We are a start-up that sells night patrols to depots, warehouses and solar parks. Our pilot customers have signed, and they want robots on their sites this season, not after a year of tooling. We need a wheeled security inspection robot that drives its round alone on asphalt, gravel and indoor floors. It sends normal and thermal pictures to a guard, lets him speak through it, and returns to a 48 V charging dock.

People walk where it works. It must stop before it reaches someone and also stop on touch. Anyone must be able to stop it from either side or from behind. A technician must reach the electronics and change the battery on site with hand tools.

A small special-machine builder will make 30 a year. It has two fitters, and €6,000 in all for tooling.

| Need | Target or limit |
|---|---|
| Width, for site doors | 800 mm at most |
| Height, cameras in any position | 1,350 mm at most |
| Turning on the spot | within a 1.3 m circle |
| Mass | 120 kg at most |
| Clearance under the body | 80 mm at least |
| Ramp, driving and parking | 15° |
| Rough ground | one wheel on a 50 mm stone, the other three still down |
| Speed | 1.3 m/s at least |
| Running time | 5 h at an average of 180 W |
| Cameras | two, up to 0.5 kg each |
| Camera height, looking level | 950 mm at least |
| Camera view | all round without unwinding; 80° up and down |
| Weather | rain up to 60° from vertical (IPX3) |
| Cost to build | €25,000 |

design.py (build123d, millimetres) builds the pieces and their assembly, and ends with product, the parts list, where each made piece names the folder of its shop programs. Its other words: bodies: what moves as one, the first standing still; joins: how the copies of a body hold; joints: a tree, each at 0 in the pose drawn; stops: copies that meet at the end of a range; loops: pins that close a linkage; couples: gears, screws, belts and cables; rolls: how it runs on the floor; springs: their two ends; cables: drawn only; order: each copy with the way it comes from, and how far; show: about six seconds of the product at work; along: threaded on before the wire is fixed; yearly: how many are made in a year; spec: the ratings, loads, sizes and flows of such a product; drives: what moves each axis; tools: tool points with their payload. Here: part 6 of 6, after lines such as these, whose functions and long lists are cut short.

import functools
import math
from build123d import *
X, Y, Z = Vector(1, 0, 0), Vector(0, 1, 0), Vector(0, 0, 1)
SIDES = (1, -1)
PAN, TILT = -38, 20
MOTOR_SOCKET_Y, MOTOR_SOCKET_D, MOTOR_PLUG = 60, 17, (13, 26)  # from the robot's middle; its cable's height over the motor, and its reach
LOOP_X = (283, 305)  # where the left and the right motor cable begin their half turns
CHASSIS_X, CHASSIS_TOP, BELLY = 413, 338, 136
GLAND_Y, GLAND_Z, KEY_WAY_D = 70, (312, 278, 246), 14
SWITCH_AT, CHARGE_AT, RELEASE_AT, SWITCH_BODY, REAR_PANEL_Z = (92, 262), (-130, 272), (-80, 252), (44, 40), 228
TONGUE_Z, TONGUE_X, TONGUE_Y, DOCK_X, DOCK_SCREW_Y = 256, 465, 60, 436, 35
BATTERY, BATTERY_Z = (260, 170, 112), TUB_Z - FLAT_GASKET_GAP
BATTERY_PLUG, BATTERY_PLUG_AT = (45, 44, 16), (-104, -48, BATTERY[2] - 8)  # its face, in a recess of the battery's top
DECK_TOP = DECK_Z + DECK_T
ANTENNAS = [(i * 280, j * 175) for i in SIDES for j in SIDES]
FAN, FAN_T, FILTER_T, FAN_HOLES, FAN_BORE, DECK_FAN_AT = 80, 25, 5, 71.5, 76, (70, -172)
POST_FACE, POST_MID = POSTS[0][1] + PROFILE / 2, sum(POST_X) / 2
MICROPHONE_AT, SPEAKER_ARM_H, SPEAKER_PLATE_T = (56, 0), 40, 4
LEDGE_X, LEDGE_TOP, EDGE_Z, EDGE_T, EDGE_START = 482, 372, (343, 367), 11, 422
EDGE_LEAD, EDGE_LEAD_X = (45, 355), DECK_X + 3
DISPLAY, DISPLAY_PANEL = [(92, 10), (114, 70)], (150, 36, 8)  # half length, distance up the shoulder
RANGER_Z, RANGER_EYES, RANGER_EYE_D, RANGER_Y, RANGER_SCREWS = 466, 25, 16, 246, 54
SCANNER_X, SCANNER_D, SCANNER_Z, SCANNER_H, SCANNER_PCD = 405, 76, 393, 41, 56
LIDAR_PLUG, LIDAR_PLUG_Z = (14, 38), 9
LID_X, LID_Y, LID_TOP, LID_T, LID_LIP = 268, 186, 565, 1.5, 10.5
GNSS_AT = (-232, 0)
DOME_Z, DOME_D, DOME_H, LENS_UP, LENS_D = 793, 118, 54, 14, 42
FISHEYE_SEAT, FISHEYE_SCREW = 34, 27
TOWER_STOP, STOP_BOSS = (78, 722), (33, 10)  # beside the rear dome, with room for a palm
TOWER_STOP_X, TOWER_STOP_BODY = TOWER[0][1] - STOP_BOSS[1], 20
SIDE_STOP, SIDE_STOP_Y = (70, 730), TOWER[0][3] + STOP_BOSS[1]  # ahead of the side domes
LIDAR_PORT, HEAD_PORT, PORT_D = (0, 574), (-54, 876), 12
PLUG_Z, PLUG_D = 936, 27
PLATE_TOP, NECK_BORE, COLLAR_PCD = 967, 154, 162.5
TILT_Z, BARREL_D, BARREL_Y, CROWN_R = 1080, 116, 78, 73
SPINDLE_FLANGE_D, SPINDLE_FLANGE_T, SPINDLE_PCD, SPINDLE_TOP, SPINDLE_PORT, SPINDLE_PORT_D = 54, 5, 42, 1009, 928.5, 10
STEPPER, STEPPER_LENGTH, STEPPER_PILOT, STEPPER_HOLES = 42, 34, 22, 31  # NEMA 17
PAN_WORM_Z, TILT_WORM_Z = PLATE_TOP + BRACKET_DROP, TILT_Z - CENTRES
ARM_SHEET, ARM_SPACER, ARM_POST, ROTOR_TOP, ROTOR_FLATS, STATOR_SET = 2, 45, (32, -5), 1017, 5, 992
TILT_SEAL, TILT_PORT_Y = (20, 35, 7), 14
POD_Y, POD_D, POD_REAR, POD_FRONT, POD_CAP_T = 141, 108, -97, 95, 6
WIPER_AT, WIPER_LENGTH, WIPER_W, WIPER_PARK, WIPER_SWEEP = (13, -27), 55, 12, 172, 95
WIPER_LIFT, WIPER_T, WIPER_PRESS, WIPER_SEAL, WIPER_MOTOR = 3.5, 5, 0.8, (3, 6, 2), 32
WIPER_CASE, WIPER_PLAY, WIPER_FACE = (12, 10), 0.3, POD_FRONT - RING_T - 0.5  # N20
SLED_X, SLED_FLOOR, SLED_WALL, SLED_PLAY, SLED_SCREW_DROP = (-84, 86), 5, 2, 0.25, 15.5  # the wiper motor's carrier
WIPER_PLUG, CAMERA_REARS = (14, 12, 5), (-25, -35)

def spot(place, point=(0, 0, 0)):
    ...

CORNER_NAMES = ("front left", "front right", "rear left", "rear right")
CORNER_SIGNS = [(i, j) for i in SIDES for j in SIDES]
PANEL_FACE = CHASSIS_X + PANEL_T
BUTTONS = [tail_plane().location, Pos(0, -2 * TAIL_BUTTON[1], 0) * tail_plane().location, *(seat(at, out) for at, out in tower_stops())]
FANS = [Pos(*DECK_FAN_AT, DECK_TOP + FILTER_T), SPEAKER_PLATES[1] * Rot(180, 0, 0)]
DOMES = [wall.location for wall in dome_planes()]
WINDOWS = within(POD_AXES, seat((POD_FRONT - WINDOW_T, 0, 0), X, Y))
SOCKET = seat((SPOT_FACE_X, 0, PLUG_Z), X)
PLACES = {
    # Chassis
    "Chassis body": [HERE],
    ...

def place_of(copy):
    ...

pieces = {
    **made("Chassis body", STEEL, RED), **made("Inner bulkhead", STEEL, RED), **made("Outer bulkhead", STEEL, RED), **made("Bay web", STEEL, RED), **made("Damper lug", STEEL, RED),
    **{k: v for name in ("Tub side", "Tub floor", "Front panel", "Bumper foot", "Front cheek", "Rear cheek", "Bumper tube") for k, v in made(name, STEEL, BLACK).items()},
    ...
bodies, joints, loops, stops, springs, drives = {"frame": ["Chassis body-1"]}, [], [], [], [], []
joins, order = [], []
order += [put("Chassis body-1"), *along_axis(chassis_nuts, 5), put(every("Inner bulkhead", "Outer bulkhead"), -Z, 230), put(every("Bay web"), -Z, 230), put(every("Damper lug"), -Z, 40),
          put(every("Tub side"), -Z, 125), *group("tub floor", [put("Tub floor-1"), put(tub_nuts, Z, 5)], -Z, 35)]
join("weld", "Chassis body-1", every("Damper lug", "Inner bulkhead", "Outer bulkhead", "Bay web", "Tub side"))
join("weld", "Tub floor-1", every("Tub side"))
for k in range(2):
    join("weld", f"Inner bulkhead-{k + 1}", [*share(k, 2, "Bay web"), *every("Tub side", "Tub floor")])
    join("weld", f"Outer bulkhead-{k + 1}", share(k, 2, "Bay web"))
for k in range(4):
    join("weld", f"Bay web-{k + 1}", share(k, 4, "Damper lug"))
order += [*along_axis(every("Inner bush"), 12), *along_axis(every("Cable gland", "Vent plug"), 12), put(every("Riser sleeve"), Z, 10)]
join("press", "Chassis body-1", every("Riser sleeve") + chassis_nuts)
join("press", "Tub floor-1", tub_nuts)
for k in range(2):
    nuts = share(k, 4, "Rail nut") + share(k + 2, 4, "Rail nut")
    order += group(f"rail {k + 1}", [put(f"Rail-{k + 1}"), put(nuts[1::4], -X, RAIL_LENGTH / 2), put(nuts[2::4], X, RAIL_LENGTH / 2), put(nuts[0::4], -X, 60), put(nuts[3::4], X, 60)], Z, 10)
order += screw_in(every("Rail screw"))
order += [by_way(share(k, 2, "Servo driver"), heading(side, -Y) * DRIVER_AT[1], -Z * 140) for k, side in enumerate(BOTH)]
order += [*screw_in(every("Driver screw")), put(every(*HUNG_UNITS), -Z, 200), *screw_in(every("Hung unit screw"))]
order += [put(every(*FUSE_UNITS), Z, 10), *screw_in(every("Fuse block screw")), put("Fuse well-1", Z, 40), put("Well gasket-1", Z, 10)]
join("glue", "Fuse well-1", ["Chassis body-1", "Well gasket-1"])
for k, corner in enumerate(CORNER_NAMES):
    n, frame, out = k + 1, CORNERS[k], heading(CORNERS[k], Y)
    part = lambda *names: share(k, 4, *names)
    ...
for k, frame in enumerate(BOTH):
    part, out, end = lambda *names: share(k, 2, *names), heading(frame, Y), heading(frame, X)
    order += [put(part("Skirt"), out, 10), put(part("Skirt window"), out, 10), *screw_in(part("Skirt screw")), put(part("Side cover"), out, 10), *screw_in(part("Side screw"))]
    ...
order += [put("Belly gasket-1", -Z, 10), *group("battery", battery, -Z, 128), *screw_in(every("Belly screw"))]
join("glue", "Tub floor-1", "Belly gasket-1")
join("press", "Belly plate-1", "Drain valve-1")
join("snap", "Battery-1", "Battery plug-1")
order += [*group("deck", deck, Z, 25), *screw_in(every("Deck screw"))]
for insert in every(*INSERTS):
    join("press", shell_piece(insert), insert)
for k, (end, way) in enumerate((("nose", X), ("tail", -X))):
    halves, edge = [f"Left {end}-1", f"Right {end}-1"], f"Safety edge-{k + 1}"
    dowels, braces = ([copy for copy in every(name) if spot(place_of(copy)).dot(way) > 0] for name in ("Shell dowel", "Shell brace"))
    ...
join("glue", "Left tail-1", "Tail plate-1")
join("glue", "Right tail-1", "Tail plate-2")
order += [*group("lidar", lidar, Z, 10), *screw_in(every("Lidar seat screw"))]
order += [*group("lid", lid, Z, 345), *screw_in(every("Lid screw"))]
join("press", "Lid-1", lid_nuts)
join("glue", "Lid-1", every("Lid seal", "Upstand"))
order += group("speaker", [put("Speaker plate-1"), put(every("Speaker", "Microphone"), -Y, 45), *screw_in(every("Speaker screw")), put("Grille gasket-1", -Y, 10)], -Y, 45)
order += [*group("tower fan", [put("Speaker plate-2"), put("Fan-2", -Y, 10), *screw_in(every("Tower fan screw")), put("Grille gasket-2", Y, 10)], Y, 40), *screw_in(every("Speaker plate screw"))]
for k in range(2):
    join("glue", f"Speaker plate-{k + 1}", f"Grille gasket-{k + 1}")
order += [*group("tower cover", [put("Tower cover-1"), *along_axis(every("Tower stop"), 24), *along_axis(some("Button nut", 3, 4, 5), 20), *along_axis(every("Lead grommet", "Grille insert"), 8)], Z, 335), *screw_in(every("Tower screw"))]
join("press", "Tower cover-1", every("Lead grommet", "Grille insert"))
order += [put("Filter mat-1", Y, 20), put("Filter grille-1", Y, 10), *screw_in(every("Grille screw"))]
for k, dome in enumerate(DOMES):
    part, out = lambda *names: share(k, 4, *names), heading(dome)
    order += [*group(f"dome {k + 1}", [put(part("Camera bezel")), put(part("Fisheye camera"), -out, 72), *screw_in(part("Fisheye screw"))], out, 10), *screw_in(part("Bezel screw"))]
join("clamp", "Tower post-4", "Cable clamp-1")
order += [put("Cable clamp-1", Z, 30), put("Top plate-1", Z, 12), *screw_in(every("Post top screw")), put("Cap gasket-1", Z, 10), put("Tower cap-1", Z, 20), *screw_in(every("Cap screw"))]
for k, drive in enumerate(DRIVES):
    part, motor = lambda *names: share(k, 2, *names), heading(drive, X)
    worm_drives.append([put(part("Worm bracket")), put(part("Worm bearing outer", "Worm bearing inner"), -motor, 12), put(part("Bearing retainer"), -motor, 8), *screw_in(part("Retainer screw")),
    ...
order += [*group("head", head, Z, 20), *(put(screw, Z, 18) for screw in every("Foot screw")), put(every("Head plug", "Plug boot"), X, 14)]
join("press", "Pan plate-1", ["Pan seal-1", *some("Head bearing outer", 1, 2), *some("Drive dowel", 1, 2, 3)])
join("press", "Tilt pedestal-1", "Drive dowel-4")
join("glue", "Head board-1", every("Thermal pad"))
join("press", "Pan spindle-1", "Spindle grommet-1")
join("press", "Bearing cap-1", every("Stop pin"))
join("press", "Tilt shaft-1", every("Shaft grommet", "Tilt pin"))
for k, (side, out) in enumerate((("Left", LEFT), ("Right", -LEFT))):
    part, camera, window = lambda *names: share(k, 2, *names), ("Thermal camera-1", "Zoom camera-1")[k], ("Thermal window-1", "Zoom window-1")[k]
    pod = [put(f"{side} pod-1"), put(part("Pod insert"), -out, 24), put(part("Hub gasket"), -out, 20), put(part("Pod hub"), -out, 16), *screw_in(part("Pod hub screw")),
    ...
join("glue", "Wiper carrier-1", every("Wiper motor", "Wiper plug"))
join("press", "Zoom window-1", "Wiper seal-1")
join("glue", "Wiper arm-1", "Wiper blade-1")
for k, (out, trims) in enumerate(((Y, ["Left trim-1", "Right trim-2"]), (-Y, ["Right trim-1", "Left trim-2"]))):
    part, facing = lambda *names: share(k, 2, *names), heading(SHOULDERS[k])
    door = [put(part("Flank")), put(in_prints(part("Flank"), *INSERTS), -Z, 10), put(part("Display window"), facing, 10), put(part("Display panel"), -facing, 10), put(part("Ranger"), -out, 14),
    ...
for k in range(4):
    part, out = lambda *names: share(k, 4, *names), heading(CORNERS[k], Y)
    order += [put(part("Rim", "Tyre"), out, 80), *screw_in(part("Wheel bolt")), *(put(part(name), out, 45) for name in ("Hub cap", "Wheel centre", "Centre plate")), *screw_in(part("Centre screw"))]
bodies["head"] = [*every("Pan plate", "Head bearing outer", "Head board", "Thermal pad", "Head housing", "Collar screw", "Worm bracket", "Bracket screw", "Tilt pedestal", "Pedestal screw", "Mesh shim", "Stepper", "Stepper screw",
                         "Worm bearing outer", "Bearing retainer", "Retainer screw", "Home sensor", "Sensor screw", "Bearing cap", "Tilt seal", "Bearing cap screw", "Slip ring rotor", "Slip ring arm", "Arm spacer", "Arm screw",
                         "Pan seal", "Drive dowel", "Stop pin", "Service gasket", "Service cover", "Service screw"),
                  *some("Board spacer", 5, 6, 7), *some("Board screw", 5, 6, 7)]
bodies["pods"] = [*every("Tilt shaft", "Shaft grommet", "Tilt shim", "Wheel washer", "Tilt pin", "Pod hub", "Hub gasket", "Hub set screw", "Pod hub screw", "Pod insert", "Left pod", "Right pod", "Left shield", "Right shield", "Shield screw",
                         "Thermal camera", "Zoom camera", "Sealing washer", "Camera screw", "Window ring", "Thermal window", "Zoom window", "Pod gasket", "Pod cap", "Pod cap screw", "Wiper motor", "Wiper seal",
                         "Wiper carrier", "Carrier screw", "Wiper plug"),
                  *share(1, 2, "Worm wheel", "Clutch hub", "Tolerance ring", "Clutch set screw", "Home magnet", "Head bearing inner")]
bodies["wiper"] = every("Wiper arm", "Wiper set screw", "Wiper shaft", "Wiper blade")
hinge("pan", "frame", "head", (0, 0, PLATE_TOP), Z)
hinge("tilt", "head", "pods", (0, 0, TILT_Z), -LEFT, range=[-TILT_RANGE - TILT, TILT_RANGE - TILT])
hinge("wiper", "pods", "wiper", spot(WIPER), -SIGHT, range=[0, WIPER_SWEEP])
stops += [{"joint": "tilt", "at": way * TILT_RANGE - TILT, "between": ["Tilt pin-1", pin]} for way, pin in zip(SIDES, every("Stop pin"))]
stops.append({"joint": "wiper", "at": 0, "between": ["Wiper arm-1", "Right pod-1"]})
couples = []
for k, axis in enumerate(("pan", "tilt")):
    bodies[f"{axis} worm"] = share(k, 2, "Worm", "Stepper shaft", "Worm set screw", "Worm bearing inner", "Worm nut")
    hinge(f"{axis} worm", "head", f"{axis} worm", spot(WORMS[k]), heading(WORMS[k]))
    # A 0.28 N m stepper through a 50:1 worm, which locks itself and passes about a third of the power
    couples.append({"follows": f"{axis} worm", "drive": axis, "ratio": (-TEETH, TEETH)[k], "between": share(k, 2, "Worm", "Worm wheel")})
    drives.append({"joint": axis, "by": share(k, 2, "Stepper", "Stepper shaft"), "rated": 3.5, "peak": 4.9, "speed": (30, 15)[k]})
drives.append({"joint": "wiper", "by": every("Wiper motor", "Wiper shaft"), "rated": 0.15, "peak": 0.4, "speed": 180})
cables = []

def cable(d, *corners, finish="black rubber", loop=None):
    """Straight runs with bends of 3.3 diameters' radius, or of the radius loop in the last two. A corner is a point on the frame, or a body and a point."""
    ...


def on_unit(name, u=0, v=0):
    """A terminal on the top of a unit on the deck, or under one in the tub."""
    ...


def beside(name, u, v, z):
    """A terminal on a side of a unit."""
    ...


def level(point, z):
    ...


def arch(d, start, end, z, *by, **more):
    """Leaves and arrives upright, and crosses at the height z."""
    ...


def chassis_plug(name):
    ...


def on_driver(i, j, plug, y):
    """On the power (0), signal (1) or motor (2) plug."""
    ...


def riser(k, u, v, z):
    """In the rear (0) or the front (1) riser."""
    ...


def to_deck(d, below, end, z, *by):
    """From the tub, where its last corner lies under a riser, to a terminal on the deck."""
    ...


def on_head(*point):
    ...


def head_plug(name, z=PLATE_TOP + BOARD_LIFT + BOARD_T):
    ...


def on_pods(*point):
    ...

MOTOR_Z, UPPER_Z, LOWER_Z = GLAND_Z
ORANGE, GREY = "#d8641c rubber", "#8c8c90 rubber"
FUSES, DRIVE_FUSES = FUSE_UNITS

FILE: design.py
# The battery's leads lie in a loop on its top: they are long enough to bring its plug out behind the rear bumper
LEAD, LOOP_Z = spot(place_of("Battery plug-1"), (BATTERY_PLUG[0], 0, 11)), BATTERY_Z + BATTERY[2] + 5
for k, u in ((1, -39), (-1, -19)):
    end, y, turn, back = on_unit(FUSES, u, -12), LEAD.Y - 6 * k, 160 + 5 * k, 52 + 5 * k
    cable(7, (LEAD.X, y, LEAD.Z), (LEAD.X + 15, y, LEAD.Z), (0, y, LOOP_Z), (turn, y, LOOP_Z), (turn, back, LOOP_Z), (end.X, back, LOOP_Z), (end.X, 105, 300), level(end, 300), end, finish=ORANGE)
to_deck(3.5, [LEAD + Y * 15, LEAD + (15, 15, 0), (0, LEAD.Y + 15, LOOP_Z), (145, LEAD.Y + 15, LOOP_Z), (145, 30, LOOP_Z), (-100, 30, LOOP_Z), (-100, 30, 284), (-62, 24, 284), riser(0, 9, 7, 284)], chassis_plug("battery"), 448, (-92, -108))

# Switch and contactor
for z, v, lane, side in ((UPPER_Z, 12, -156, 8), (LOWER_Z, 0, -144, -8)):
    start, end = on_unit(FUSES, -37, v), Vector(SWITCH_BODY[1] - CHASSIS_X, SWITCH_AT[0] - 6, SWITCH_AT[1] + side)
    cable(7, start, level(start, 300 + side / 2), (lane, start.Y, 300 + side / 2), (-156, GLAND_Y, z), (-334, GLAND_Y, z), (-360, end.Y, end.Z), end, finish=ORANGE)
start, end = on_unit(FUSES, 21, -13), beside("Contactor", -22, 9, 314)
cable(7, start, level(start, end.Z), (start.X, end.Y, end.Z), end, finish=ORANGE)
start, end = on_unit(DRIVE_FUSES, 8, -11), beside("Contactor", 22, 0, 314)
cable(7, start, level(start, end.Z), (start.X, end.Y, end.Z), end, finish=ORANGE)
arch(7, on_unit(FUSES, 33, 0), on_unit(DRIVE_FUSES, -5, 0), 314)
cable(4, beside("Precharge relay", 11, 15, 320), beside("Contactor", 19, -22, 320))
arch(6, on_unit(DRIVE_FUSES, -6, -12), on_unit("Brake chopper", 25, 0), 282, (54, -40))
start = beside("Contactor", 4, -22, 310)
to_deck(5, [start, riser(1, 6, 6, start.Z)], chassis_plug("contactor"), 461, (-84, -112))

# Charging and brake release
start = on_unit("Charge diode", -12, -9)
cable(7.5, start, level(start, UPPER_Z), (-160, -GLAND_Y, UPPER_Z), (-355, -GLAND_Y, UPPER_Z), (-355, *CHARGE_AT), (30 - PANEL_FACE, *CHARGE_AT))
for j in SIDES:
    start = on_unit("Charge diode", 10, 4 * j)
    cable(6, start, level(start, 268), (110, start.Y, 268), (160, j * GLAND_Y, UPPER_Z), (350, j * GLAND_Y, UPPER_Z), (404, j * 44, 228), (DOCK_X - 10, j * 44, 228))
start, end = on_unit(FUSES, -4, -13), beside("Charge diode", 0, 15, 324)
cable(6, start, level(start, 316), (start.X, 95, 316), (end.X, 50, end.Z), end)
start = beside("Charge diode", 18, 0, 322)
to_deck(3.5, [start, riser(0, -12, 3, start.Z)], chassis_plug("charging"), 442, (-96, -104))
to_deck(6, [(30 - PANEL_FACE, *RELEASE_AT), (-365, *RELEASE_AT), (-335, -GLAND_Y, LOWER_Z), (-165, -GLAND_Y, LOWER_Z), (-120, -30, 266), (-95, -22, 280), riser(0, -6, -5, 280)], chassis_plug("release"), 434, (-90, -110))

# Wheel drives
cable(9, on_unit(DRIVE_FUSES, -18, -11), on_driver(1, 1, 0, 145) + X * 7, finish=ORANGE)
arch(9, on_unit(DRIVE_FUSES, -20, 11), on_driver(-1, 1, 0, 163), 308, finish=ORANGE)
arch(9, on_unit(DRIVE_FUSES, 20, -11), on_driver(-1, -1, 0, 125), 308, (80, -92), finish=ORANGE)
arch(9, on_unit(DRIVE_FUSES, 20, 11), on_driver(1, -1, 0, 155), 308, (96, 128), (94, -112), finish=ORANGE)
# Each motor cable crosses to the other side in a free half turn, whose radius stays over 7.5 diameters at full bump, and is clamped in the motor's plug
for corner, (i, j), plug in zip(CORNER_NAMES, CORNER_SIGNS, PLACES["Motor plug"]):
    start, end = on_driver(i, -j, 2, 125), spot(plug, (MOTOR_PLUG[1], 0, MOTOR_PLUG[0]))
    radius = math.dist((-j * GLAND_Y, MOTOR_Z), (end.Y, end.Z)) / 2
    apex, carrier = i * (LOOP_X[j < 0] + radius), f"{corner} carrier"
    cable(10, start, level(start, MOTOR_Z), (i * 150, -j * GLAND_Y, MOTOR_Z), (apex, -j * GLAND_Y, MOTOR_Z), (carrier, (apex, end.Y, end.Z)), (carrier, end), finish=ORANGE, loop=radius)
for j, side, u in zip(SIDES, ("left", "right"), (-2, 5)):
    plug = on_driver(-1, j, 1, 124)
    to_deck(6.5, [plug, level(plug, 295), (plug.X, j * 60, 295), riser(0, u, 9 * j, 295)], chassis_plug(f"{side} drives"), 440 + 15 * j, (-88, -112))
    arch(6.5, on_driver(-1, j, 1, 134), on_driver(1, j, 1, 134), 294)

# To the safety controller
SAFE = "Safety controller"
arch(3, on_unit("Computer", -40, -40), on_unit(SAFE, 44, 2), 459, (104, -108))
for j in SIDES:
    # Both encoders of a shelf
    plug = on_driver(1, j, 1, 122)
    to_deck(5, [plug, level(plug, 292), (62, j * 12 - 8, 292), riser(1, 3, j * 5 - 6, 292)], on_unit(SAFE, 18 + 4 * j, 17), 452 + 3 * j)
    # The side stops' leads go down between post and cover; the left one then crosses over
    start, end = Vector(SIDE_STOP[0], j * (SIDE_STOP_Y - TOWER_STOP_BODY + 3), SIDE_STOP[1] - 7.4), on_unit(SAFE, 38 - 5 * j, 17)
    y, z = j * 96, 542 + 3 * j
    cable(4.5, start, level(start, 620), (SIDE_STOP[0], y, 595), (SIDE_STOP[0], y, z), *([(5, 100, z)] if j > 0 else []), level(end, z), end)
    for i, u in ((1, 18), (-1, -28)):
        end, y, z = on_unit(SAFE, u + 3 * j, -17), j * EDGE_LEAD[0], 474 - 2 * i * j
        lane = [(i * (338 + 2 * j), y, 386), (i * (338 + 2 * j), -j * 4 - 112, 390), (i * 295, -j * 4 - 116, 392), (i * 260, -j * 4 - 120, z)]
        cable(2.4, (i * LEDGE_X, y, EDGE_LEAD[1]), (i * EDGE_LEAD_X, y, EDGE_LEAD[1]), (i * EDGE_LEAD_X, y, 386), *lane, level(end, z), end)
    end = on_unit(SAFE, 33 * j - 3, -8)
    cable(2.4, (j * (SCANNER_X - 6), j * 3, SCANNER_Z), (j * (SCANNER_X - 6), j * 3, 385), (j * 352, j * 3, 385), (j * 305, -20, 400), (j * 300, -100, 440), (j * 130, -135, 482), level(end, 482), end)
end = on_unit(SAFE, -10, 17)
start = Vector(TOWER_STOP_X + TOWER_STOP_BODY - 3, TOWER_STOP[0] - 7.4, TOWER_STOP[1])
cable(4.5, start, start - Y * 30, (-100, 0, 690), (-100, -25, 520), level(end, 490), end)
end = on_unit(SAFE, -44, 0)
cable(3, spot(BUTTONS[1], (0, 0, -26)), spot(BUTTONS[1], (0, 0, -56)), (-160, -130, 490), level(end, 490), end)
cable(8, beside(SAFE, -50, -15, 410), level(chassis_plug("controller"), 410), chassis_plug("controller"))
cable(4, beside(SAFE, 23, 25, 384), beside("Head terminals", 0, -15, 384))

# On the deck
start, end = beside(FUSES, 45, 17, 352), on_unit("Deck fuse block", 0, 7)
cable(6.5, start, start + X * 22, level(start + X * 22, 420), level(end, 420), end)
for name, u, v, by in (("Converter 24 V", -22, 0, (-120, 200)), ("Converter 12 V", 14, -8, (120, 196)), ("Converter 5 V", 23, 4, (120, 208))):
    arch(5, on_unit("Deck fuse block", u, v), on_unit(name, math.copysign(22, -u), 15), 421, by)
arch(5, on_unit("Converter 24 V", 25, -16), chassis_plug("supply"), 464, (-240, 110), (-252, -120))
arch(4, on_unit("Buffer battery", -30, 15), chassis_plug("buffer"), 506, (100, -104), (-100, -104))
arch(4, on_unit("Computer", -62, -7), chassis_plug("computer"), 466, (-90, -40), (-96, -108))
arch(5, on_unit("Converter 12 V", -28, -8), on_unit("Computer", -50, 55), 456)
arch(5, on_unit("Converter 24 V", -25, 2), on_unit("Ethernet switch", 10, 25), 426)
arch(4, on_unit("Converter 12 V", -30, -18), on_unit("Router", 40, 25), 440, (110, 104), (-70, 104), (-100, 20))
arch(4, on_unit("Converter 12 V", 25, -16), on_unit("Amplifier", 25, 10), 442)
arch(2.5, on_unit("Converter 12 V", -14, -22), spot(FANS[0], (26, 35, FAN_T)), 446, (116, 70))
arch(5, on_unit("Computer", -62, 14), on_unit("Ethernet switch", 40, -25), 476, finish=GREY)
arch(5, on_unit("Ethernet switch", -10, -25), on_unit("Router", 10, 25), 428, finish=GREY)
arch(7.5, on_unit("Head terminals", -15, 0), on_unit("Ethernet switch", 55, -8), 490, finish=GREY)
arch(3.5, on_unit("Computer", -62, 34), on_unit("Inertial unit"), 452)
arch(3.5, on_unit("Computer", -32, -55), on_unit("Amplifier", 0, 10), 452)
arch(3.5, on_unit("Computer", 0, 55), on_unit("Converter 5 V", 0, -10), 448)
cable(3.5, (SCANNER_X, 0, SCANNER_Z), (SCANNER_X, 0, 380), (340, 0, 380), (310, 30, 380), (280, 30, 380))
cable(3.5, (-SCANNER_X, 0, SCANNER_Z), (-SCANNER_X, 0, 380), (-130, 0, 380), (-85, -27, 380), (130, -27, 380))
for k, (x, y) in enumerate(ANTENNAS):
    start, side = on_unit("Router", -40 + 12 * k, -25), math.copysign(1, y)
    lane = [(x / 280 * 200, side * 110, 412 + 3 * k)] if x < 0 else [(-160, side * 110, 412 + 3 * k), (250, side * 110, 412 + 3 * k)]
    cable(2.8, start, level(start, 412 + 3 * k), *lane, (x, y - side * 30, DECK_TOP + 6), (x, y - side * 10, DECK_TOP + 6))
arch(2.8, on_unit("Router", 0, -8), (*GNSS_AT, LID_TOP - 9), 480)

# In the shell
for k, j in enumerate(SIDES):
    start, back = on_unit("Converter 5 V", -8 + 8 * j, 8), place_of(f"Display panel-{k + 1}")
    cable(3.5, start, level(start, 484), (110, j * 170, 484), spot(back, (0, 0, -35)), spot(back, (0, 0, -DISPLAY_PANEL[2])))
    start = on_unit("Converter 5 V", 16 + 4 * j, 8)
    cable(3, start, level(start, RANGER_Z), (130, j * 200, RANGER_Z), (0, j * 215, RANGER_Z), (0, j * (RANGER_Y - 2), RANGER_Z))
end = on_unit("Computer", -40, 24)
cable(3, spot(BUTTONS[0], (0, 0, -26)), spot(BUTTONS[0], (0, 0, -62)), (-160, 45, 468), level(end, 468), end)

# Up the tower
for k, dome in enumerate(DOMES):
    end, corner = on_unit("Ethernet switch", 28 - 16 * k, -10), spot(dome, (0, LENS_UP, -80))
    cable(4.5, spot(dome, (0, LENS_UP, FISHEYE_SEAT - 20)), corner, level(corner, 504 + 5 * k), (-150, 45, 504 + 5 * k), level(end, 504 + 5 * k), end, finish=GREY)
end = on_unit("Computer", -50, -55)
cable(3, spot(place_of("Microphone-1"), (0, -3, -14)), spot(place_of("Microphone-1"), (0, -3, -27)), (POST_MID + MICROPHONE_AT[0], -67, 516), (60, -30, 516), level(end, 516), end)
end = on_unit("Amplifier", -25, 10)
cable(3.5, spot(place_of("Speaker-1"), (-25, 0, -30)), spot(place_of("Speaker-1"), (-45, 0, -30)), (POST_MID - 45, -63, 500), (40, -115, 500), level(end, 500), end)
arch(2.5, spot(FANS[1], (0, -FAN / 2, 12)), on_unit("Converter 12 V", -8, 0), 500, (20, 104))

# Outside: the lidar's lead over the lid, and the loop from the head's plug
end = on_unit("Ethernet switch", 20, 8)
start = spot(place_of("Lidar plug-1"), (0, 0, LIDAR_PLUG[1]))
cable(8, start, start - X * 10, (252, 0, 588), (218, 0, 588), (182, *LIDAR_PORT), (108, *LIDAR_PORT), (108, 0, 520), (-140, 30, 528), level(end, 528), end, finish=GREY)
end = on_unit("Head terminals", 15, 0)
cable(8, spot(SOCKET, (0, 0, 97)), (199, 0, PLUG_Z), (199, HEAD_PORT[0], 928), (140, *HEAD_PORT), (30, *HEAD_PORT), (30, end.Y, 560), level(end, 450), end)

# In the head
cable(3.5, spot(SOCKET, (0, 0, -10)), (50, 0, PLUG_Z), (32, 0, SPINDLE_PORT), (0, 0, SPINDLE_PORT), (0, 0, SPINDLE_TOP - 24))
cable(3.5, on_head(0, 0, ROTOR_TOP), on_head(0, 0, 1029), head_plug("ring", 1029), head_plug("ring"))
cable(2.4, on_head(0, 2, ROTOR_TOP), on_head(0, 2, 1038), on_head(-54, 42, 1038), on_head(-54, 42, 1002), head_plug("drives", 990), head_plug("drives"))
cable(3, head_plug("pan"), head_plug("pan", 1032), on_head(42, 36, 1032), on_head(42, 36, PAN_WORM_Z + STEPPER / 2))
cable(3, head_plug("tilt"), head_plug("tilt", TILT_WORM_Z - STEPPER / 2))
cable(1.5, head_plug("pan home"), head_plug("pan home", 992), on_head(-45, -9, 992), on_head(-30, -8, 992), on_head(-20, 0, 992), on_head(-20, 0, PLATE_TOP + 9))
cable(1.5, head_plug("tilt home"), head_plug("tilt home", 1000), on_head(-14, -52, 1015), on_head(-14, -52, TILT_Z - 24), on_head(-4, -52, TILT_Z - 24))
# The pods' leads pass the hubs' pads and turn in the room behind the cameras; the wiper motor's pigtail lies on its carrier
PLUG_Y, PIGTAIL_Z = WIPER_AT[0] - POD_Y, WIPER_AT[1] - 3
for name, d, lane, x, y, ends in (("thermal", 2.6, 31, 0, 2, [(0, 113, 0), (-88, 113, 0), (-88, 175, 0), (-55, 175, 0), (-55, POD_Y, 0), (CAMERA_REARS[0], POD_Y, 0)]),
                                  ("zoom", 2.6, 23, -2, -2, [(-2, -112.5, 0), (-88, -112.5, 12), (-88, -175, 12), (-55, -175, 12), (-55, -POD_Y, 12), (CAMERA_REARS[1], -POD_Y, 12)]),
                                  ("wiper", 2.4, 15, 2.5, -2, [(2.5, -112.5, 0), (-10, -112.5, -14), (-88, -112.5, -8), (-88, PLUG_Y, PIGTAIL_Z), (SLED_X[0] + 24, PLUG_Y, PIGTAIL_Z)])):
    cable(d, head_plug(name), head_plug(name, 990), on_head(-54, lane, 1012), on_head(-52, lane, 1112), on_head(34, lane, 1112), on_head(34, lane - 4, 1048),
          on_pods(x, TILT_PORT_Y + y, -34), on_pods(x, TILT_PORT_Y + y, 0), *(on_pods(*end) for end in ends))
cable(2.4, on_pods(SLED_X[0] + 24 + WIPER_PLUG[0], PLUG_Y, PIGTAIL_Z), on_pods(WIPER_FACE - WIPER_MOTOR, PLUG_Y, PIGTAIL_Z))

product = {
    "name": "Wheeled security inspection robot",
    "yearly": 30,
    "pieces": pieces,
    "bodies": bodies,
    "joins": joins,
    "joints": joints,
    "loops": loops,
    "stops": stops,
    "couples": couples,
    "springs": springs,
    "drives": drives,
    "cables": cables,
    "order": order,
    "rolls": {"along": [1, 0, 0], "wheels": [[f"{corner} wheel", f"Tyre-{k + 1}"] for k, corner in enumerate(CORNER_NAMES)]},
    "tools": [{"on": "Zoom camera-1", "at": list(spot(WINDOWS[1])), "payload_kg": 0.5}],
    "show": [
        {"move": {"roll": 600, "pan": -PAN, "tilt": -TILT}, "seconds": 1.6},
        {"move": {"pan": -PAN + 100, "tilt": 35}, "seconds": 1.4},
        {"move": {"pan": -50, "tilt": -60, "wiper": WIPER_SWEEP}, "seconds": 1.8},
        {"move": {"roll": 0, "pan": 0, "tilt": 0, "wiper": 0}, "seconds": 1.6},
    ],
    "spec": {"size": [986, 724, 1175], "grams": 95000, "volts": 48, "watts": 180, "run_hours": 5},
}
